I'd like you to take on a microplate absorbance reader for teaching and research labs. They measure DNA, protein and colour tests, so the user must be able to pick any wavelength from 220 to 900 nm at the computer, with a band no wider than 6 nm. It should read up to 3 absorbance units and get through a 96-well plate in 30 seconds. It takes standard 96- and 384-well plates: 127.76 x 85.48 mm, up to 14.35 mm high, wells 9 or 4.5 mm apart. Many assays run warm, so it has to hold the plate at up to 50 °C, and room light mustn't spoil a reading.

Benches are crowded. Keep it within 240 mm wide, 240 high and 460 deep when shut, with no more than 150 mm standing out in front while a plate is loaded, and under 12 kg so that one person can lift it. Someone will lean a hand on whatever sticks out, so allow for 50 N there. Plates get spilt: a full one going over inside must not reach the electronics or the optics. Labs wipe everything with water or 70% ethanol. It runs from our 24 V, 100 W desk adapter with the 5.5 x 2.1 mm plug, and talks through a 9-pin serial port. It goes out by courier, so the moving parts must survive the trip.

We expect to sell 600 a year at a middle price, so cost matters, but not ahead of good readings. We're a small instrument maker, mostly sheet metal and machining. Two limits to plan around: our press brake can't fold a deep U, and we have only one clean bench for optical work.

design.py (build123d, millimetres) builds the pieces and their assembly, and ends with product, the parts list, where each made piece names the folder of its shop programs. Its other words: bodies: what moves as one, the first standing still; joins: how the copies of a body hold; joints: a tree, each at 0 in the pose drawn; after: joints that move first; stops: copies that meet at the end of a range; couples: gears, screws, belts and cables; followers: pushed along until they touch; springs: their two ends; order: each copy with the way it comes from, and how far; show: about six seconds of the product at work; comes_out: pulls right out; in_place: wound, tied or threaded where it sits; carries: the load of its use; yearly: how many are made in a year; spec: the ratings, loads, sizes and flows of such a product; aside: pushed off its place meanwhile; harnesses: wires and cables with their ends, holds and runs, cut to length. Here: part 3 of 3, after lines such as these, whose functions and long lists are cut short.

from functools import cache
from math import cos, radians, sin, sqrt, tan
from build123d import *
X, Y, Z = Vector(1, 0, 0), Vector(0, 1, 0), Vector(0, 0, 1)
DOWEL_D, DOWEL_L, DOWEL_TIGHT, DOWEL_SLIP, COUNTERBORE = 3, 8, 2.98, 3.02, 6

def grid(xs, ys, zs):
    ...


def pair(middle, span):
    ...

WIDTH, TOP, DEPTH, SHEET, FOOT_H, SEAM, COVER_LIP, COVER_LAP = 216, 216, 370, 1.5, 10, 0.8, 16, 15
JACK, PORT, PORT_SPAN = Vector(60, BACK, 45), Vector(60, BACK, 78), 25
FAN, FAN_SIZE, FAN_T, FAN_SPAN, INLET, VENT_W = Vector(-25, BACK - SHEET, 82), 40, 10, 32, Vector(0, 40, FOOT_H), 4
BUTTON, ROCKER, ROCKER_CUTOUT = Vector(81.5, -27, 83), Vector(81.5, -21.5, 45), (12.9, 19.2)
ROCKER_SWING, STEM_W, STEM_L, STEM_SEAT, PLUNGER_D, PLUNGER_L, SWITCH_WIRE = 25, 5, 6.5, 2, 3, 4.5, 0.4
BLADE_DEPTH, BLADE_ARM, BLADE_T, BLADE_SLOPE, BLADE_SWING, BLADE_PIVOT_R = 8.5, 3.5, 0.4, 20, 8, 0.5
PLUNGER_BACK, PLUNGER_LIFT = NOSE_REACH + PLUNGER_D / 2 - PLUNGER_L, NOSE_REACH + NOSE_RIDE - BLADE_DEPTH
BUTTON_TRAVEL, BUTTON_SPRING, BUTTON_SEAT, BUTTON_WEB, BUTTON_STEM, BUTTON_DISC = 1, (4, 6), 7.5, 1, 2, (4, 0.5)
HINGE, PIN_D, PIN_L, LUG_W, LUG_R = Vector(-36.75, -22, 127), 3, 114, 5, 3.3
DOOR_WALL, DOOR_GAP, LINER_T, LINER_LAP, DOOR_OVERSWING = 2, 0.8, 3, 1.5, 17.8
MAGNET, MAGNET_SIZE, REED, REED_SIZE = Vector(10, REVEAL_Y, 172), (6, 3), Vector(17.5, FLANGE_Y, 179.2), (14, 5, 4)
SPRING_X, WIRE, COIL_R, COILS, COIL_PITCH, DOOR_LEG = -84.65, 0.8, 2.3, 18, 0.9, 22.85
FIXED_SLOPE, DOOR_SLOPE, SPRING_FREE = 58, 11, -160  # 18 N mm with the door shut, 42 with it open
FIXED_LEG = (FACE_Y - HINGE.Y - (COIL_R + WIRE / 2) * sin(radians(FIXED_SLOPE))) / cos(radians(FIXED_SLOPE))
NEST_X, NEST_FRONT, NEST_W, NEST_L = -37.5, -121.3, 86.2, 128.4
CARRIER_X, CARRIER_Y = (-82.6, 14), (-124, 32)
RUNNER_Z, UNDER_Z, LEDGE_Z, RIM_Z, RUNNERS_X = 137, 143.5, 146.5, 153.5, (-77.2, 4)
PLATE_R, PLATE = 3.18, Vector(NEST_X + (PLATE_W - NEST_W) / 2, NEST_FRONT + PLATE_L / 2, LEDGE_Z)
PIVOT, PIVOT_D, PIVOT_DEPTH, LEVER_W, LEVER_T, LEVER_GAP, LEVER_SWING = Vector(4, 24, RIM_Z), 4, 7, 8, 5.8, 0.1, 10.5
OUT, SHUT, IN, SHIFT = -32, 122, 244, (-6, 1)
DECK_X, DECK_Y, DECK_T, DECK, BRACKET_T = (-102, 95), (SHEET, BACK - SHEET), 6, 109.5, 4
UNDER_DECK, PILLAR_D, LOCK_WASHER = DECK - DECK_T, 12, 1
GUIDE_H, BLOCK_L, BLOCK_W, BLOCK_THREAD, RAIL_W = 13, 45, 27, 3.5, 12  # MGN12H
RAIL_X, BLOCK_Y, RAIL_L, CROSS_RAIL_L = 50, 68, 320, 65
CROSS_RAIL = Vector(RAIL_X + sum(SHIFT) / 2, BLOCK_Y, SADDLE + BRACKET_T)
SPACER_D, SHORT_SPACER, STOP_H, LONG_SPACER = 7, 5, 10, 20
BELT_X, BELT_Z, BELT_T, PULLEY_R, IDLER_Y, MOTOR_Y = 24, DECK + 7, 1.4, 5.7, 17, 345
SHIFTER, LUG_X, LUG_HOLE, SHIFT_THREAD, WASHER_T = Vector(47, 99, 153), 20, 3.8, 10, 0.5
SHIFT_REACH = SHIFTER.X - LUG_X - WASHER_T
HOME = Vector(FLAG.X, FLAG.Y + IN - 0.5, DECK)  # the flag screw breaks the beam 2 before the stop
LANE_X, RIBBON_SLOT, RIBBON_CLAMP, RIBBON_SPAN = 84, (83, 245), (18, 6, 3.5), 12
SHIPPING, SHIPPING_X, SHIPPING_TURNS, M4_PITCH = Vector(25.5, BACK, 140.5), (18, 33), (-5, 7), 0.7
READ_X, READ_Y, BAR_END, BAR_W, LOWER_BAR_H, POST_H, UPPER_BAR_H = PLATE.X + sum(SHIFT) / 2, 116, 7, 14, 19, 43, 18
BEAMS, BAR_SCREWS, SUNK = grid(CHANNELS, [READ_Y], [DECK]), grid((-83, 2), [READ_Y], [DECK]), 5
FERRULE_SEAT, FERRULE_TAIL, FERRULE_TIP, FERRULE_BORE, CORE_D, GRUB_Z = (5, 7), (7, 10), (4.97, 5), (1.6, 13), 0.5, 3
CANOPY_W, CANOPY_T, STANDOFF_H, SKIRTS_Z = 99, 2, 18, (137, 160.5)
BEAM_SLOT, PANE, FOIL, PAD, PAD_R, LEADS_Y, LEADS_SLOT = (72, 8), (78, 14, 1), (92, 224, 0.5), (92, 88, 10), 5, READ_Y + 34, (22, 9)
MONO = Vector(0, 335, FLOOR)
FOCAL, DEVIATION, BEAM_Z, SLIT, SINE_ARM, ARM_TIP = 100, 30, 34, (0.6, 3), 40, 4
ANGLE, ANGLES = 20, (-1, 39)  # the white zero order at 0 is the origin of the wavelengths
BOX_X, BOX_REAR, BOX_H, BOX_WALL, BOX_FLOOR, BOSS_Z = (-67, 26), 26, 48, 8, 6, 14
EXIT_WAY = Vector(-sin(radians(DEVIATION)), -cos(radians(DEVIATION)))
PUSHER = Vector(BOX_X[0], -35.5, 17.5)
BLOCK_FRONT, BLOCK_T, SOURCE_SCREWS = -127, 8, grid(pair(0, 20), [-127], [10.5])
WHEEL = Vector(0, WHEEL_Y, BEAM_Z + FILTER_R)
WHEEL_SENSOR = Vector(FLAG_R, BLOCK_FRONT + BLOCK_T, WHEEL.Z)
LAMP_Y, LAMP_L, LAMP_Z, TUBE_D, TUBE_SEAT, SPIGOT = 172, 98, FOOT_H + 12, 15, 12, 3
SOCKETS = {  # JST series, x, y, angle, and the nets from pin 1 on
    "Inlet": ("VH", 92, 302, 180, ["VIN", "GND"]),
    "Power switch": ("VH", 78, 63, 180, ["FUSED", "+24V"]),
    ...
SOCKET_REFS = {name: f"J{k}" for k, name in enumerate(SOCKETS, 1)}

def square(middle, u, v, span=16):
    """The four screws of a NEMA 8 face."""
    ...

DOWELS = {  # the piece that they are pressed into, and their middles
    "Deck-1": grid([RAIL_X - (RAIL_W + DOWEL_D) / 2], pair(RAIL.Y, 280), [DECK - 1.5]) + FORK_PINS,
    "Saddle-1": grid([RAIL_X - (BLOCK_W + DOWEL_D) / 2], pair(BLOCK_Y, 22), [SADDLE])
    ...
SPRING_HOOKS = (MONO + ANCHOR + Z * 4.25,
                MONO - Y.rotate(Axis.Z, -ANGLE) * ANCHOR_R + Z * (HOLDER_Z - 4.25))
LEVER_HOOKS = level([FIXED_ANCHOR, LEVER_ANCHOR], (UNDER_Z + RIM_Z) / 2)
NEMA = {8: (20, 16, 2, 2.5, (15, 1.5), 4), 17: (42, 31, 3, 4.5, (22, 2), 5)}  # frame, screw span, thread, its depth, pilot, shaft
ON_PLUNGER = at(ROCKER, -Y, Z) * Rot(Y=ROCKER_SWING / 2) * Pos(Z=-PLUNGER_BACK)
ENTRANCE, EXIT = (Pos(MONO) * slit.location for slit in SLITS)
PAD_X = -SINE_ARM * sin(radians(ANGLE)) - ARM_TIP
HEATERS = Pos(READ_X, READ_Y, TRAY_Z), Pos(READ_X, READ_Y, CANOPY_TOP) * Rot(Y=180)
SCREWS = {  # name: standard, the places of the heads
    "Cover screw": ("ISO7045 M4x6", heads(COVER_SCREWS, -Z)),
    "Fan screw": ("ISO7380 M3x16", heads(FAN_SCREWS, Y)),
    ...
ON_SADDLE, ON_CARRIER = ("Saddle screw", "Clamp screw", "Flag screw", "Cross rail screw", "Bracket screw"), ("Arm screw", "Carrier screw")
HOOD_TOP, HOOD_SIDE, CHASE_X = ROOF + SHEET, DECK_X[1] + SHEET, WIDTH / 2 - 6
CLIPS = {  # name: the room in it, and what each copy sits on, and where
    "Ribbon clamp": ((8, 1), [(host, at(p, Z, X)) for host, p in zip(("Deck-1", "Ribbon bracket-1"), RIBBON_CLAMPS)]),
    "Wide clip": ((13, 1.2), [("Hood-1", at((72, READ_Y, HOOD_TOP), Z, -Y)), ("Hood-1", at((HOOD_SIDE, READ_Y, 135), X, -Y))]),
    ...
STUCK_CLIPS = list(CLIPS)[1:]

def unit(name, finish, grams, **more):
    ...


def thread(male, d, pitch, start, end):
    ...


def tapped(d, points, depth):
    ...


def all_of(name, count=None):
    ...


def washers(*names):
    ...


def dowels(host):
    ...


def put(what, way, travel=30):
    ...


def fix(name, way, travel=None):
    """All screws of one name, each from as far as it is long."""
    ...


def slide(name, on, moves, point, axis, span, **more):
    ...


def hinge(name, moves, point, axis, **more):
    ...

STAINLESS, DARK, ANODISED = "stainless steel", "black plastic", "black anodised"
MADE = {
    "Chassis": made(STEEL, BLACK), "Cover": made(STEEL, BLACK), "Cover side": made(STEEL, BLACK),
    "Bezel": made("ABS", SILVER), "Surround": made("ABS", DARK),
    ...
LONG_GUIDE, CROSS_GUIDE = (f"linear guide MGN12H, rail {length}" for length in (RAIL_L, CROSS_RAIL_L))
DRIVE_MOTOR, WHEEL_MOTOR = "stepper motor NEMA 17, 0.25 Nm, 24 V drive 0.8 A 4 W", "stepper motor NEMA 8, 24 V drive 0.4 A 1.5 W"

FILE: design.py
SHIFT_MOTOR, SCAN_MOTOR = (f"captive lead-screw stepper actuator NEMA 8 with home switch, stroke {n}, 30 N, 24 V drive 1.5 W" for n in (9, 28))
POWER_SWITCH = "snap-in rocker switch 10 A, 37 N mm (coil 0.4 x 3, free length 8, 2.4 N/mm)"
EJECT_SWITCH = "momentary push button switch with leads, M6 bush, 0.5 A, 3 N (coil 0.4 x 4, free length 8, 1 N/mm)"
IDLER = "GT2 idler pulley 20 T with bearing"
BLOCK_THREADS = tapped(3, grid(pair(0, 20), pair(0, 20), [GUIDE_H]), BLOCK_THREAD)
MOTOR_THREADS = {nema: tapped(d, square(Vector(), X, Y, span), depth) for nema, (_, span, d, depth, _, _) in NEMA.items()}
SENSOR = unit("slotted optical sensor 5 V, gap 5", DARK, 2)
BOUGHT = {
    "Power switch": unit(POWER_SWITCH, DARK, 4), "Rocker": unit(POWER_SWITCH, DARK, 1),
    "Rocker plunger": unit(POWER_SWITCH, "white plastic", 0.04, material="acetal (POM)"), "Contact blade": unit(POWER_SWITCH, "brass", 0.2, material="brass C260"),
    "Rocker spring": unit(POWER_SWITCH, "steel", 0.06, material="spring steel"), "Button spring": unit(EJECT_SWITCH, "steel", 0.08, material="spring steel"),
    "Eject switch": unit(EJECT_SWITCH, "blackened steel", 3, threads=[thread(True, 6, 0.75, (0, 0, 0), (0, 0, -8))]),
    "Eject button": unit(EJECT_SWITCH, DARK, 0.3), "Switch nut": {"bought": "ISO4035 M6x0.75"},
    "Power jack": {"bought": "JACK 5.5x2.1"}, "Jack nut": {"bought": "ISO4035 M8x1"},
    "Serial port": unit("D-sub 9 panel socket", "zinc steel", 8, threads=tapped(3, grid(pair(0, PORT_SPAN), [0], [0]), 5)),
    "Port post": unit("D-sub jack screw M3", "zinc steel", 1, threads=[thread(True, 3, 0.5, (0, 0, 0), (0, 0, -6))]),
    "Foot": {"bought": "FOOT 20x10"}, "Bezel insert": {"bought": "INSERT M4x8"}, "Cover nut": {"bought": "CLINCH M4"},
    "Canopy standoff": {"bought": f"STANDOFF M3x{STANDOFF_H}"}, "Board standoff": {"bought": "STANDOFF M3x8"}, "Lamp standoff": {"bought": "STANDOFF M3x12"},
    "Fan": unit("axial fan 40 x 40 x 10, 24 V 1 W", DARK, 14), "Fan nut": {"bought": "ISO10511 M3"},
    "Shipping nut": {"bought": "CLINCH M4"},
    "Door magnet": {"bought": "MAGNET 6x3"}, "Door sensor": unit("reed switch with leads, normally open, 10 AT, 0.5 A", DARK, 1),
    "Dowel": {"bought": f"ISO2338 {DOWEL_D}x{DOWEL_L}"},
    "Pivot screw": unit("shoulder screw 4 x 6, M3", STAINLESS, 1.7, threads=[thread(True, 3, 0.5, (0, 0, 0), (0, 0, -6))]),
    "Long rail": unit(LONG_GUIDE, "steel", 208), "Long carriage": unit(LONG_GUIDE, "steel", 54, threads=BLOCK_THREADS),
    "Cross rail": unit(CROSS_GUIDE, "steel", 36), "Cross carriage": unit(CROSS_GUIDE, "steel", 54, threads=BLOCK_THREADS),
    "Stop": unit(f"nylon spacer M3, 7 x {STOP_H}", DARK, 0.35, material="PA6"),
    "Detector spacer": unit(f"aluminium spacer M3, 7 x {SHORT_SPACER}", "aluminium", 0.4),
    "Tray spacer": unit(f"steatite spacer M3, 7 x {LONG_SPACER}", "white paint", 1.6, material="ceramic"),
    "Drive motor": unit(DRIVE_MOTOR, "blackened steel", 224, threads=MOTOR_THREADS[17]), "Drive shaft": unit(DRIVE_MOTOR, "steel", 6),
    "Pulley": unit("GT2 pulley 20 T, bore 5", "aluminium", 6, threads=[thread(False, 3, 0.5, (2.5, 0, -7.5), (8, 0, -7.5))]),
    "Idler hub": unit(IDLER, "steel", 2), "Idler": unit(IDLER, "aluminium", 4),
    "Idler washer": {"bought": "ISO7089 M5"}, "Idler nut": {"bought": "ISO7040 M5"},
    "Shift washer": {"bought": "ISO7089 M3"}, "Shift wave washer": {"bought": "DIN137 M3"}, "Shift nut": {"bought": "ISO10511 M3"},
    "Lock washer": unit("spring lock washer 3.1 x 5.6 x 1", "zinc steel", 0.1),
    "Belt": unit("toothed belt GT2 696 x 6", "black rubber", 7, material="rubber CR"),
    "Home sensor": SENSOR, "Wheel sensor": SENSOR,
    "Shift motor": unit(SHIFT_MOTOR, "blackened steel", 55, threads=MOTOR_THREADS[8]),
    "Shift rod": unit(SHIFT_MOTOR, "steel", 5, threads=[thread(True, 3, 0.5, Z * SHIFT_REACH, Z * (SHIFT_REACH + SHIFT_THREAD))]),
    "Scan motor": unit(SCAN_MOTOR, "blackened steel", 55, threads=MOTOR_THREADS[8]),
    "Scan rod": unit(SCAN_MOTOR, "steel", 6, threads=[thread(True, 3, 0.5, Z * (PAD_X - 8 - PUSHER.X), Z * (PAD_X - 3.5 - PUSHER.X))]),
    "Wheel motor": unit(WHEEL_MOTOR, "blackened steel", 50, threads=MOTOR_THREADS[8]), "Wheel shaft": unit(WHEEL_MOTOR, "steel", 4),
    "Microplate": unit("SBS microplate, 384 wells", "clear", 58, material="PS medical", prop=True),
    **{name: unit("adhesive cable clip {} x {}".format(*CLIPS[name][0]), DARK, 0.5, material="PA6") for name in STUCK_CLIPS},
    "Ribbon clamp": unit("screw-down clamp for 6-way ribbon", DARK, 0.4, material="PA6"),
    "Lower lens": unit("fused silica lens, plano-convex, 6 dia, f 10", "clear", 0.2, material="glass"),
    "Upper lens": unit("fused silica lens, plano-convex, 8 dia, f 12", "clear", 0.3, material="glass"),
    "Condenser": unit("fused silica lens, biconvex, 12 dia, f 16", "clear", 0.7, material="glass"),
    "Window": unit("polished fused silica optical window 78 x 14 x 1", "clear", 2.4, material="glass"),
    "Heater foil": unit("two-zone foil heater 24 V 30 W with leads, thermistors and thermal cut-out", "#b5651d plastic", 22),
    "Photodiode": unit("UV silicon photodiode 2.4 x 2.4, ceramic case, quartz window", "white paint", 0.3),
    "Flash lamp": unit("xenon flash lamp module 24 V 10 W, shielded, with trigger supply and energy input", "aluminium", 220),
    "Bearing outer": {"bought": "BEARING 625"}, "Bearing inner": {"bought": "BEARING 625"}, "Bearing shim": unit("shim ring 10 x 16 x 0.5", "steel", 0.5),
    "Preload washer": unit("wave spring washer 5 x 8", "steel", 0.1, material="spring steel"),
    "Grating": unit("concave holographic grating 25 x 25, 1200 lines/mm, corrected for arms of 100 at 30 degrees", "chrome", 9, material="glass"),
    "Spring anchor": unit("grooved spring anchor M3", "steel", 0.8, threads=[thread(True, 3, 0.5, (0, 0, 0), (0, 0, -5))]),
    "UV blocking filter": unit("long-pass glass filter 335 nm, 10 x 2", "clear", 0.4, material="glass"),
    "Blue blocking filter": unit("long-pass glass filter 550 nm, 10 x 2", "#e07818 plastic", 0.4, material="glass"),
    **{name: {"bought": standard} for name, (standard, _) in SCREWS.items()},
}
STROKE = [SINE_ARM * (sin(radians(ANGLE)) - sin(radians(a))) for a in ANGLES[::-1]]
BELT_RATIO = 40 / 360  # mm of belt for each degree of a 20-tooth GT2 pulley
BESIDE_GRATING, BEHIND_GRATING = (way.rotate(Axis.Z, -ANGLE - DEVIATION / 2) for way in (-X, Y))
COIL_END = SPRING_X + COIL_PITCH * (COILS + (FIXED_SLOPE - DOOR_SLOPE) / 360)


def leg_tip(x, slope, leg):
    s, c = sin(radians(slope)), cos(radians(slope))
    return [x, HINGE.Y + COIL_R * s + leg * c, HINGE.Z + COIL_R * c - leg * s]


def end(on, by, point, out, row=None, **more):
    return {"on": on, "by": by, "at": list(point), "out": list(out), **({"row": list(row)} if row else {}), **more}


def clip(copy):
    name, number = copy.split("-")
    (_, high), places = CLIPS[name]
    plane = Plane(places[int(number) - 1][1])
    return {"by": copy, "at": list(plane.origin + plane.z_dir * (1.5 + high / 2)), "along": list(plane.y_dir), "row": list(plane.x_dir)}


def harness(name, after, far, way, size, amps, cover="twisted"):
    """From a socket of the main board to its unit, pin for pin. way: free lengths, points and clips; size: of each wire, or the kind of ribbon."""
    nets = SOCKETS[name][-1]
    colours = [{"GND": "black", "VIN": "red", "+24V": "red", "LAMP": "red", "+5V": "orange"}.get(net, colour)
               for net, colour in zip(nets, ("brown", "yellow", "green", "blue", "violet", "grey", "white", "pink", "brown", "black"))]
    loom = {"name": name, "after": after, "ends": {"board": {"board": "Main board-1", "ref": SOCKET_REFS[name], "keyed": "label"}, "unit": far},
            "holds": {stop: clip(stop) for stop in way if isinstance(stop, str)}}
    if "ribbon" in size:
        cores = [[net, str(k), str(k), "grey", amps] for k, net in enumerate(nets, 1)]
        return {**loom, "runs": [["board", *way, "unit"]], "cables": [{"kind": f"{size} {len(nets)}-way", "from": "board", "to": "unit", "cores": cores}]}
    return {**loom, "runs": [{"via": ["board", *way, "unit"], "cover": cover}],
            "wires": [[net, f"board.{k}", f"unit.{k}", f"{size} {colour}", amps] for k, (net, colour) in enumerate(zip(nets, colours), 1)]}


SERIAL_PINS = {str(k): list(PORT + Vector(-1.42, -10.5, 2.77 * (pin - 3))) for k, pin in enumerate((3, 2, 5), 1)}  # to pins 3, 2 and 5 of the D-sub
FIBRES = {f"f{k}": end("Lower lens bar-1", "ferrule", p - Z * FERRULE_TAIL[1], -Z, drawn=f"Fibre ferrule-{k}") for k, p in enumerate(BEAMS, 1)}
FIBRE_LENGTHS = 110, 100, 100, 101, 102, 105, 109, 115, 125
FOIL_LEADS = [(heater * Pos(0, LEADS_Y - READ_Y, -3)).position for heater in HEATERS]
HARNESSES = [
    harness("Inlet", "Board screw-1", end("Power jack-1", "solder", JACK - Y * 13, -Y, X, pitch=4), [80, [82, 318, 56]], "AWG18", 3.6),
    harness("Serial port", "Board screw-1", end("Serial port-1", "solder", PORT - Y * 10.5, -Y, Z, pins=SERIAL_PINS), [85, [61, 325, 68]], "AWG26", 0.01),
    harness("Fan", "Board screw-1", end("Fan-1", "lead", FAN + Vector(19, -FAN_T, 0), -Y, Z, pitch=1.5), [105, [34, 306, 66], [5, 306, 68], "Small clip-2", 39], "AWG26", 0.05),
    harness("Flash lamp", "Board screw-1", end("Flash lamp-1", "JST XH 4", (28, LAMP_Y - 70, LAMP_Z + 31), X, Y), [46, [50, 100, 50]], "AWG24", 0.45),
    harness("Scan motor", "Board screw-1", end("Scan motor-1", "JST PH 6", MONO + PUSHER + Vector(-34, 0, 15), Z, Y),
            [85, [44, 272, 62], "Wire clip-2", 63, "Wire clip-1", 70, [-90, 294, 68]], "AWG24", 0.4, "ties"),
    harness("Wheel motor", "Board screw-1", end("Wheel motor-1", "JST PH 4", MONO + Vector(0, BLOCK_FRONT - 27, WHEEL.Z + 15), Z, X),
            [120, [48, 174, 75], [20, 180, 92]], "AWG26", 0.4),
    harness("Wheel sensor", "Board screw-1", end("Wheel sensor-1", "JST PH 3", MONO + WHEEL_SENSOR - Y * 6, -Y, X), [60, [36, 192, 55]], "AWG26", 0.02),
    harness("Drive motor", "Deck screw-1", end("Drive motor-1", "JST XH 4", (BELT_X, MOTOR_Y - 26, UNDER_DECK - 31), -Y, X), [75, [42, 300, 72]], "AWG24", 0.8),
    harness("Home sensor", "Deck screw-1", end("Home sensor-1", "JST PH 3", HOME - Z * 6, -Z, X), [85, [80, 306, 70]], "AWG26", 0.02),
    harness("Door sensor", "Surround screw-1", end("Door sensor-1", "lead", REED + Vector(REED_SIZE[0], REED_SIZE[2]) / 2, X, Z, pitch=2),
            [140, [52, 50, 55], [73, 8, 66], [73, -4, 80], "Small clip-1", 95, [60, -6, 165]], "AWG26", 0.01),
    harness("Lower heater", "Tray screw-1", end("Heater foil-1", "lead", FOIL_LEADS[0], -Z, X, pitch=2),
            [100, [48, 136, 85], "Wire clip-3", 95, [-30, LEADS_Y, 93]], "AWG24", 1.3, "ties"),
    harness("Shift motor", "Shift nut-1", end("Shift motor-1", "JST PH 6", (LANE_X, SHIFTER.Y - 15, SHIFTER.Z), -Y, X),
            [122, [LANE_X, 242, 109], "Ribbon clamp-1", 242, [LANE_X, 70, 112], [LANE_X, 29, 132], [LANE_X, 55, 153], "Ribbon clamp-2", 10.3], "high-flex ribbon", 0.4),
    harness("Upper heater", "Hood screw-4", end("Heater foil-2", "lead", FOIL_LEADS[1], Z, X, pitch=2),
            [110, [CHASE_X - 2, 166, 90], "Wire clip-5", 110, [CHASE_X - 2, 168, 190], "Wire clip-4", 120, [-28, 152, 199]], "AWG24", 1.3, "ties"),
    harness("Detectors", "Detector screw-1", {"board": "Detector board-1", "ref": "J1"},
            [112, [CHASE_X - 4, READ_Y, 80], "Wide clip-2", 85, [CHASE_X - 4, READ_Y, 189], "Wide clip-1", 48], "ribbon", 0.07),
    harness("Power switch", "Bezel screw-4", end("Power switch-1", "spade 4.8", ROCKER + Y * 14, Y, Z, pitch=7), [75, [84, 42, 54]], "AWG18", 3.6),
    harness("Eject switch", "Bezel screw-4", end("Eject switch-1", "lead", BUTTON + Y * 19, Y, X, pitch=3), [115, [82, 32, 80], [64, 56, 55]], "AWG26", 0.01),
    {"name": "Fibre bundle", "after": "Lower bar screw-1",
     "ends": {"slit": end("Monochromator box-1", "ferrule", (EXIT * Pos(Z=15)).position, EXIT_WAY, drawn="Bundle ferrule-1"), **FIBRES},
     "holds": {"fan": {"at": [-66, 195, 56], "along": [0.1, -1, 0.4]}},
     "runs": [{"via": ["slit", 44, "fan"], "cover": "sleeve"}, *[["fan", length, name] for name, length in zip(FIBRES, FIBRE_LENGTHS)]],
     "cables": [{"kind": "UV silica fibre, mixed strands, core 0.5 in a jacket", "d": 1.5, "from": "slit", "to": name} for name in FIBRES]},
]

product = {
    "name": "UV-Vis scanning microplate absorbance reader",
    "yearly": 600,
    "pieces": {**{name: {"folder": name.lower().replace(" ", "_"), **piece} for name, piece in MADE.items()}, **BOUGHT},

    "bodies": {
        "frame": ["Chassis-1"],
        "pulley": ["Drive shaft-1", "Pulley-1", "Pulley screw-1"],
        "idler": ["Idler-1"],
        "saddle": ["Long carriage-1", "Saddle-1", "Belt clamp-1", "Belt shoe-1", "Cross rail-1", "Shift motor-1", "Ribbon bracket-1", "Ribbon clamp-2",
                   *all_of("Ribbon screw")[2:], *washers(*ON_SADDLE), *dowels("Saddle-1"),
                   *[copy for name in (*ON_SADDLE, "Belt screw", "Shift motor screw") for copy in all_of(name)]],
        "carrier": ["Carrier-1", "Carrier arm-1", "Cross carriage-1", "Shift rod-1", "Shift washer-1", "Shift wave washer-1", "Shift nut-1", "Pivot screw-1",
                    "Spring anchor-3", *all_of("Arm screw"), *all_of("Carrier screw"), *washers(*ON_CARRIER), *dowels("Carrier arm-1")],
        "lever": ["Plate lever-1", "Spring anchor-4"],
        "plate": ["Microplate-1"],
        "door": ["Door-1", "Door liner-1", "Door magnet-1", *all_of("Liner screw")],
        "lock": ["Shipping screw-1"],
        "pusher": ["Scan rod-1", "Pusher pad-1"],
        "grating": ["Spindle-1", "Grating holder-1", "Grating cell-1", "Grating-1", "Holder screw-1", "Cell screw-1", *all_of("Tilt screw"),
                    "Preload washer-1", "Spring anchor-2", *all_of("Bearing inner", 2)],
        "wheel": ["Wheel shaft-1", "Filter wheel-1", "Wheel screw-1", "UV blocking filter-1", "Blue blocking filter-1"],
        "rocker": ["Rocker-1"],
        "plunger": ["Rocker plunger-1"],
        "blade": ["Contact blade-1"],
        "button": ["Eject button-1"],
    },
    "joins": [
        *[[name, "Chassis-1", "press"] for name in all_of("Cover nut", 6) + all_of("Board standoff", 6) + all_of("Lamp standoff", 4)],
        *[[name, "Chassis-1", "glue"] for name in all_of("Foot", 4)],
        *[[name, "Bezel-1", "press"] for name in all_of("Bezel insert", 4)],  # melted in with a hot tip
        *[[name, "Heater canopy-1", "press"] for name in all_of("Canopy standoff", 4)],
        *[[name, host, "press"] for host in DOWELS for name in dowels(host)],
        ["Shipping nut-1", "Chassis-1", "press"], ["Door sensor-1", "Surround-1", "glue"], ["Drain tube-1", "Heater tray-1", "glue"],
        *[[name, "Monochromator box-1", "glue"] for name in all_of("Bearing outer", 2)],  # retaining compound
        *[[name, f"{side} lens bar-1", "glue"] for side in ("Lower", "Upper") for name in all_of(f"{side} lens", 9)],
        *[[name, "Detector board-1", "solder"] for name in all_of("Photodiode", 9)],
        # Each window lies dry on its plate in a 1 mm bead of neutral-cure silicone round its rim, which gives as the warm plate grows
        *[[f"{name}-{k}", host, "glue"] for name in ("Heater foil", "Window") for k, host in ((1, "Heater tray-1"), (2, "Heater canopy-1"))],
        *[[name, f"Heater foil-{k // 2 + 1}", "glue"] for k, name in enumerate(all_of("Insulation pad", 4))],
        ["Cover side-1", "Cover-1", "weld"], ["Power switch-1", "Bezel-1", "snap"], ["Grating-1", "Grating cell-1", "glue"],
        *[[f"{name}-{k}", host, "glue"] for name in STUCK_CLIPS for k, (host, _) in enumerate(CLIPS[name][1], 1)],
        ["Condenser-1", "Lamp tube-1", "glue"], ["Lamp tube-1", "Source block-1", "glue"],
        ["UV blocking filter-1", "Filter wheel-1", "glue"], ["Blue blocking filter-1", "Filter wheel-1", "glue"],
    ],
    "joints": [
        hinge("drive", "pulley", (BELT_X, MOTOR_Y, BELT_Z), -Z, range=[OUT / BELT_RATIO, IN / BELT_RATIO]),
        hinge("idler", "idler", (BELT_X, IDLER_Y, BELT_Z), -Z),
        slide("travel", "frame", "saddle", (RAIL_X, BLOCK_Y, DECK + 6), Y, (OUT, IN)),
        slide("shift", "saddle", "carrier", (RAIL_X, BLOCK_Y, CROSS_RAIL.Z + 6), X, SHIFT, holds_by=["Shift rod-1", "Shift motor-1"]),
        slide("plate", "carrier", "plate", PLATE, Z, (0, 20), lifts_off=True, comes_out=True, after={"drive": OUT / BELT_RATIO}),
        hinge("lever", "lever", PIVOT, Z, on="carrier", range=[0, LEVER_SWING]),  # it ends on the plate; in an empty nest it goes 6 degrees further
        {"name": "lock", "type": "screw", "on": "frame", "moves": "lock", "at": list(SHIPPING), "axis": list(-Y), "pitch": M4_PITCH, "comes_out": True,
         "range": [360 * turns for turns in SHIPPING_TURNS], "after": {"drive": IN / BELT_RATIO}},
        hinge("door", "door", HINGE, X, range=[-90, DOOR_OVERSWING]),
        slide("scan", "frame", "pusher", MONO + PUSHER, X, STROKE, holds_by=["Scan rod-1", "Scan motor-1"]),  # both lead screws lock themselves
        hinge("grating", "grating", MONO + Z * BOSS_Z, -Z, range=[a - ANGLE for a in ANGLES]),
        hinge("filter", "wheel", MONO + WHEEL, Y),
        hinge("power", "rocker", ROCKER, X, range=[0, ROCKER_SWING], holds_by=["Rocker plunger-1", "Contact blade-1"]),
        slide("plunger", "rocker", "plunger", ON_PLUNGER.position, Plane(ON_PLUNGER).z_dir, (0, PLUNGER_LIFT)),
        hinge("contact", "blade", ROCKER + Y * BLADE_DEPTH, -X, range=[0, BLADE_SWING], after={"power": ROCKER_SWING}, holds_by=["Contact blade-1", "Rocker plunger-1"]),
        slide("eject", "frame", "button", BUTTON, Y, (0, BUTTON_TRAVEL)),
    ],
    "stops": [
        {"joint": "travel", "at": OUT, "between": ["Long carriage-1", "Stop-1"]},
        {"joint": "travel", "at": IN, "between": ["Long carriage-1", "Stop-2"]},
        {"joint": "door", "at": -90, "between": ["Door liner-1", "Surround-1"]},
        {"joint": "door", "at": DOOR_OVERSWING, "between": ["Door-1", "Bezel-1"]},
        {"joint": "lever", "at": 0, "between": ["Plate lever-1", "Microplate-1"]},
        {"joint": "lock", "at": 360 * SHIPPING_TURNS[1], "between": ["Shipping screw-1", "Shipping nut-1"]},
        *[{"joint": "power", "at": angle, "between": ["Rocker-1", "Power switch-1"]} for angle in (0, ROCKER_SWING)],
        *[{"joint": "contact", "at": angle, "between": ["Contact blade-1", "Power switch-1"]} for angle in (0, BLADE_SWING)],
        *[{"joint": "eject", "at": depth, "between": ["Eject button-1", "Eject switch-1"]} for depth in (0, BUTTON_TRAVEL)],
    ],
    "couples": [
        {"follows": "travel", "drive": "drive", "ratio": BELT_RATIO, "between": ["Belt clamp-1", "Pulley-1"], "belt": "Belt-1"},
        {"follows": "idler", "drive": "drive", "between": ["Idler-1", "Pulley-1"], "belt": "Belt-1"},
    ],
    "followers": [
        {"joint": "door", "between": ["Door liner-1", "Carrier-1"], "toward": -1},
        {"joint": "grating", "between": ["Grating holder-1", "Pusher pad-1"], "toward": 1},
        {"joint": "lever", "between": ["Plate lever-1", "Chassis-1"], "toward": -1},
        {"joint": "plunger", "between": ["Rocker plunger-1", "Contact blade-1"], "toward": -1},
    ],
    "springs": [
        {"copy": "Door spring-1", "from": ["frame", leg_tip(SPRING_X, FIXED_SLOPE, FIXED_LEG)], "to": ["door", leg_tip(COIL_END, DOOR_SLOPE, -DOOR_LEG)]},
        {"copy": "Return spring-1", "from": ["frame", list(SPRING_HOOKS[0])], "to": ["grating", list(SPRING_HOOKS[1])]},
        {"copy": "Return spring-2", "from": ["carrier", list(LEVER_HOOKS[0])], "to": ["lever", list(LEVER_HOOKS[1])]},
        {"copy": "Rocker spring-1", "from": ["rocker", list(ROCKER + Plane(ON_PLUNGER).z_dir * STEM_SEAT)], "to": ["plunger", list(ON_PLUNGER.position)]},
        {"copy": "Button spring-1", "from": ["frame", list(BUTTON + Y * BUTTON_SEAT)], "to": ["button", list(BUTTON + Y * (BUTTON_SEAT - BUTTON_SPRING[1]))]},
    ],
    "harnesses": HARNESSES,
    "order": [
        put("Chassis-1", Z), put(all_of("Cover nut", 6), Z, 5), put(all_of("Board standoff", 6) + all_of("Lamp standoff", 4), -Z, 14),
        put("Shipping nut-1", Y, 5), fix("Shipping screw", Y), put("Small clip-1", -Y, 5),
        put(all_of("Foot", 4), -Z, 5), put("Power jack-1", Y, 15), put("Jack nut-1", -Y, 14), put("Serial port-1", -Y, 10), put(all_of("Port post", 2), Y, 8),
        {"group": "cell", "steps": [put("Grating cell-1", Z), put("Grating-1", -BEHIND_GRATING, 5)]},
        {"group": "grating", "steps": [  # tilt and focus are set on an optical jig, from the spindle's bore
            put("Grating holder-1", Z), fix("Tilt screw", BEHIND_GRATING), put("@cell", Z), fix("Cell screw", BEHIND_GRATING), put("Spring anchor-2", -Z, 7)]},
        {"group": "wheel", "steps": [put("Filter wheel-1", Z), put(["UV blocking filter-1", "Blue blocking filter-1"], -Y, 12)]},
        {"group": "source", "steps": [
            put("Source block-1", Z), put("Lamp tube-1", -Y, 20), put("Condenser-1", -Y), put(["Wheel motor-1", "Wheel shaft-1"], -Y),
            fix("Wheel motor screw", Y), put("Wheel sensor-1", Y, 10), fix("Wheel sensor screw", Y), put("@wheel", Y, 15), fix("Wheel screw", -X)]},
        {"group": "monochromator", "steps": [
            put("Monochromator box-1", Z), put(["Bearing outer-1", "Bearing inner-1"], Z, 50), put("Bearing shim-1", Z, 50),
            put(["Bearing outer-2", "Bearing inner-2"], Z, 50), put("Spindle-1", -Z, 22), put("Preload washer-1", Z, 40), put("Spring anchor-1", Z, 50),
            put(["Scan motor-1", "Scan rod-1"], -X, 50), fix("Scan motor screw", X), put("Pusher pad-1", X, 6),
            put("Return spring-1", Z, 45), put("@grating", Z, 45), fix("Holder screw", BESIDE_GRATING),  # the spring is hooked on once the holder is in
            put("Slit-1", -Y, 5), fix("Entrance screw", -Y), put("Bundle ferrule-1", EXIT_WAY, 5), fix("Exit screw", EXIT_WAY),
            put("@source", -Y, 10), fix("Source screw", -Y), put("Monochromator lid-1", Z, 5), fix("Lid screw", Z), put(all_of("Wire clip", 2) + ["Small clip-2"], Z, 5)]},
        put("@monochromator", Z, 210), {"put": ["Flash lamp-1"], "path": [[0, -SPIGOT - 1, 0], [0, 0, 200]]}, fix("Lamp screw", Z), fix("Box screw", -Z),
        put("Fan-1", Z, 155), fix("Fan screw", Y), put(all_of("Fan nut", 4), -Y, 6),
        put("Main board-1", Z, 15), fix("Board screw", Z), put(all_of("Pillar", 4), Z, 5), fix("Floor screw", -Z),
        {"group": "drive", "steps": [put(["Drive motor-1", "Drive shaft-1"], Z), put("Pulley-1", Z, 20), fix("Pulley screw", X)]},
        *[{"group": name, "steps": [put(host, Z), put(dowels(host), Z, 10)]} for name, host in (("saddle", "Saddle-1"), ("arm", "Carrier arm-1"))],
        {"group": "deck", "steps": [
            put("Deck-1", Z), put(dowels("Deck-1"), Z, 10), put(["Long rail-1", "Long carriage-1"], Z), put(all_of("Rail screw")[2:], Z, 15),
            {**put(all_of("Rail screw")[:2], Z, 15), "aside": {"Long carriage-1": [0, 60, 0]}}, put(all_of("Stop", 2), Z, 10), fix("Stop screw", Z),
            put("@drive", -Z), fix("Motor screw", Z),
            put(["Idler hub-1", "Idler-1"], Z, 5), fix("Idler screw", Z), put("Idler washer-1", -Z, 14), put("Idler nut-1", -Z, 14),
            {"put": ["Belt-1"], "in_place": "wound"},  # an endless belt, laid over both pulleys before the idler is drawn tight
            put("Home sensor-1", Z, 10), fix("Home screw", Z), put("Wire clip-3", -Z, 5),
            put("Belt clamp-1", Z, 12), put("Belt shoe-1", -Y, 20), put("@saddle", Z, 15), put(washers("Saddle screw", "Clamp screw", "Flag screw"), Z, 5),
            fix("Saddle screw", Z), fix("Clamp screw", Z), fix("Belt screw", -X), fix("Flag screw", Z),
            put(["Cross rail-1", "Cross carriage-1"], Z, 15),
            *[{**put(name, Z, 15), "aside": {"Cross carriage-1": [x, 0, 0]}}
              for x, *names in zip((11, -16), washers("Cross rail screw"), all_of("Cross rail screw")) for name in names],
            put("Ribbon bracket-1", Z), put(washers("Bracket screw"), Z, 5), fix("Bracket screw", Z), put(all_of("Ribbon clamp", 2), Z, 5), fix("Ribbon screw", Z)]},
        put("@deck", Z, 150), fix("Deck screw", Z), put(all_of("Wall screw")[::2], -Y, 8), put(all_of("Wall screw")[1::2], Y, 8),
        {"group": "door", "steps": [
            put("Surround-1", Z), put("Door sensor-1", Y, 12), put("Door-1", -Y), put("Door spring-1", Z, 15), put("Hinge pin-1", -X, 120),
            put("Door magnet-1", Z, 5), put("Door liner-1", Z, 10), fix("Liner screw", Z)]},
        put("@door", -Y), fix("Surround screw", Y),
        {"group": "post", "steps": [put("Fork post-1", Z), put(dowels("Fork post-1")[:2], -Z, 5), put(dowels("Fork post-1")[2:], Z, 5)]},
        {"group": "lower bar", "steps": [  # the potted and polished ferrules are drawn up through the deck and fixed above it
            put("Lower lens bar-1", Z), put(all_of("Lower lens", 9), Z, 5), put("@post", Z, 6), fix("Post screw", -Z, 26),
            put(all_of("Fibre ferrule", 9), -Z, 6), fix("Ferrule screw", -Y, 6)]},
        put("@lower bar", Z, 15), fix("Lower bar screw", Z, 26),
        {"group": "tray", "steps": [
            put("Heater tray-1", Z), put("Window-1", Z, 5), put("Drain tube-1", -Z, 5), put("Heater foil-1", -Z, 5), put(all_of("Insulation pad", 2), -Z, 5)]},
        put(all_of("Tray spacer", 4), Z, 5), put("@tray", Z, 210), fix("Tray screw", Z, 35),
        put("@arm", Z, 25), put(washers("Arm screw"), Z, 5), fix("Arm screw", Z), put("Spring anchor-3", Z, 7),
        put("Shift washer-1", Z, 10), put(["Shift motor-1", "Shift rod-1"], X, 38), fix("Shift motor screw", -X),
        put("Shift wave washer-1", -X, 7), put("Shift nut-1", -X, 7),
        {"put": ["Carrier-1"], "path": [[0, 0, 5], [0, -120, 0]]}, put(washers("Carrier screw"), Z, 5), fix("Carrier screw", Z),
        {"group": "lever", "steps": [put("Plate lever-1", Z), put("Spring anchor-4", -Z, 7)]},
        put("@lever", Z, 10), put("Pivot screw-1", Z, 14), put("Return spring-2", -Y, 6),
        {"group": "bezel", "steps": [
            put("Bezel-1", Z), put(all_of("Bezel insert", 4), Y, 10), put(["Power switch-1", "Rocker-1", "Rocker plunger-1", "Rocker spring-1", "Contact blade-1"], -Y),
            put(["Eject switch-1", "Eject button-1", "Button spring-1"], -Y), put("Switch nut-1", Y, 20)]},
        put("@bezel", -Y, 135),
        *[{"put": names, "path": [[0, 10, 0], [x, 0, 0]]} for names, x in ((all_of("Bezel screw")[:2], -30), (all_of("Bezel screw")[2:], 30))],
        {"group": "canopy", "steps": [
            put("Heater canopy-1", Z), put(all_of("Canopy standoff", 4), -Z, 20), put("Window-2", Z, 5), put("Heater foil-2", Z, 5),
            put(all_of("Insulation pad", 4)[2:], Z, 5)]},
        {"group": "hood", "steps": [
            put("Hood-1", Z), put("@canopy", -Z, 90), fix("Canopy screw", Z), put(["Wide clip-1", "Wire clip-4"], Z, 5), put(["Wide clip-2", "Wire clip-5"], X, 5)]},
        put("@hood", Z, 115), put(all_of("Hood screw")[:3], -X, 8), put(all_of("Hood screw")[3:], X, 8),
        {"group": "upper bar", "steps": [put("Upper lens bar-1", Z), put(all_of("Upper lens", 9), -Z, 5)]},
        {"group": "detectors", "steps": [put("Detector board-1", Z), put(all_of("Photodiode", 9), -Z, 5)]},
        put("@upper bar", Z, 20), fix("Upper bar screw", Z), put(all_of("Detector spacer", 2), Z, 5), put("@detectors", Z, 10), fix("Detector screw", Z),
        {"group": "cover", "steps": [put("Cover-1", Z), put("Cover side-1", X)]},
        put("@cover", Y, DEPTH + 10), fix("Cover screw", -Z),
        {"put": ["Microplate-1"], "path": [[0, 0, 8], [0, -40, 0], [0, 0, 40]]},
    ],
    "show": [
        {"move": {"eject": 1}, "seconds": 0.3}, {"move": {"eject": 0}, "seconds": 0.2},
        {"move": {"drive": SHUT / BELT_RATIO}, "seconds": 1.4},
        {"move": {"drive": IN / BELT_RATIO, "scan": STROKE[0], "filter": 180}, "seconds": 1.2, "light": True},
        {"move": {"shift": -4.75}, "seconds": 0.2},
        {"move": {"drive": SHUT / BELT_RATIO}, "seconds": 1},
        {"move": {"shift": 0}, "seconds": 0.2},
        {"move": {"drive": OUT / BELT_RATIO, "scan": 0, "filter": 0}, "seconds": 1.5},
        {"move": {"drive": 0}, "seconds": 0.4},
    ],
    "carries": [{"on": ["Carrier-1"], "newtons": 5}],
    "spec": {
        "size": [WIDTH, None, TOP], "volts": 24, "watts": 100, "range_c": [18, 50], "meets": ["water", "ethanol"], "wetted": ["Microplate-1"],
        "work": [{"drive": "drive", "by": "motor", "out": "travel", "travel": IN - OUT, "newtons": 5, "rated": 250}],
        "hot": {"Heater foil-1": 65, "Heater foil-2": 65},  # at most, while the wells warm to 50 C
        "loads": [{"on": "Carrier-1", "newtons": 50, "way": [0, 0, -1], "at": [NEST_X, CARRIER_Y[0] + 1, RIM_Z]}],  # a hand leans on the open carrier
        "mates": [["Carrier-1", "SBS nest"], ["Microplate-1", "SBS plate"], ["Microplate-1", "wells 384"], ["Lower lens bar-1", "pitch 9"]],
        "acts": [
            {"act": "switch on", "joint": "power", "from": 0, "to": ROCKER_SWING, "grip": "Rocker-1", "at": list(ROCKER + Vector(0, -5.6, -5)), "hold": "Chassis-1",
             "by": ["Rocker spring-1", ["Rocker plunger-1", "Contact blade-1"]],
             "curve": [[0, 5], [4, 4.5], [8, 2.6], [15, 0], [21, -2.3], [24.8, -2.6], [25, 3]], "source": "worked"},
            {"act": "key press", "joint": "eject", "from": 0, "to": BUTTON_TRAVEL, "grip": "Eject button-1", "at": list(BUTTON - Y * 3.5), "hold": "Chassis-1",
             "by": ["Button spring-1"], "curve": [[0, 2], [0.5, 2.5], [1, 3]], "source": "worked"},
            {"act": "plate in nest", "joint": "plate", "from": 20, "to": 0, "grip": "Microplate-1", "at": list(PLATE + Z * 9), "hold": "Chassis-1",
             "by": ["its own weight: the lever stands back"], "curve": [[20, -0.6], [0.2, -0.6], [0, 1]], "source": "worked"},
            {"act": "plate out of nest", "joint": "plate", "from": 0, "to": 20, "grip": "Microplate-1", "at": list(PLATE + Z * 9), "hold": "Chassis-1",
             "by": ["its own weight: the lever stands back"], "curve": [[0, 0.6], [10, 0.6], [20, 0.6]], "source": "worked"},
            {"act": "pull the flap down to wipe it", "joint": "door", "from": -90, "to": 0, "grip": "Door-1", "at": [0, -86, 129], "hold": "Chassis-1",
             "by": ["Door spring-1"], "curve": [[-90, 0.3], [-45, 0.35], [0, 0.5]], "source": "worked"},
        ],
    },
}
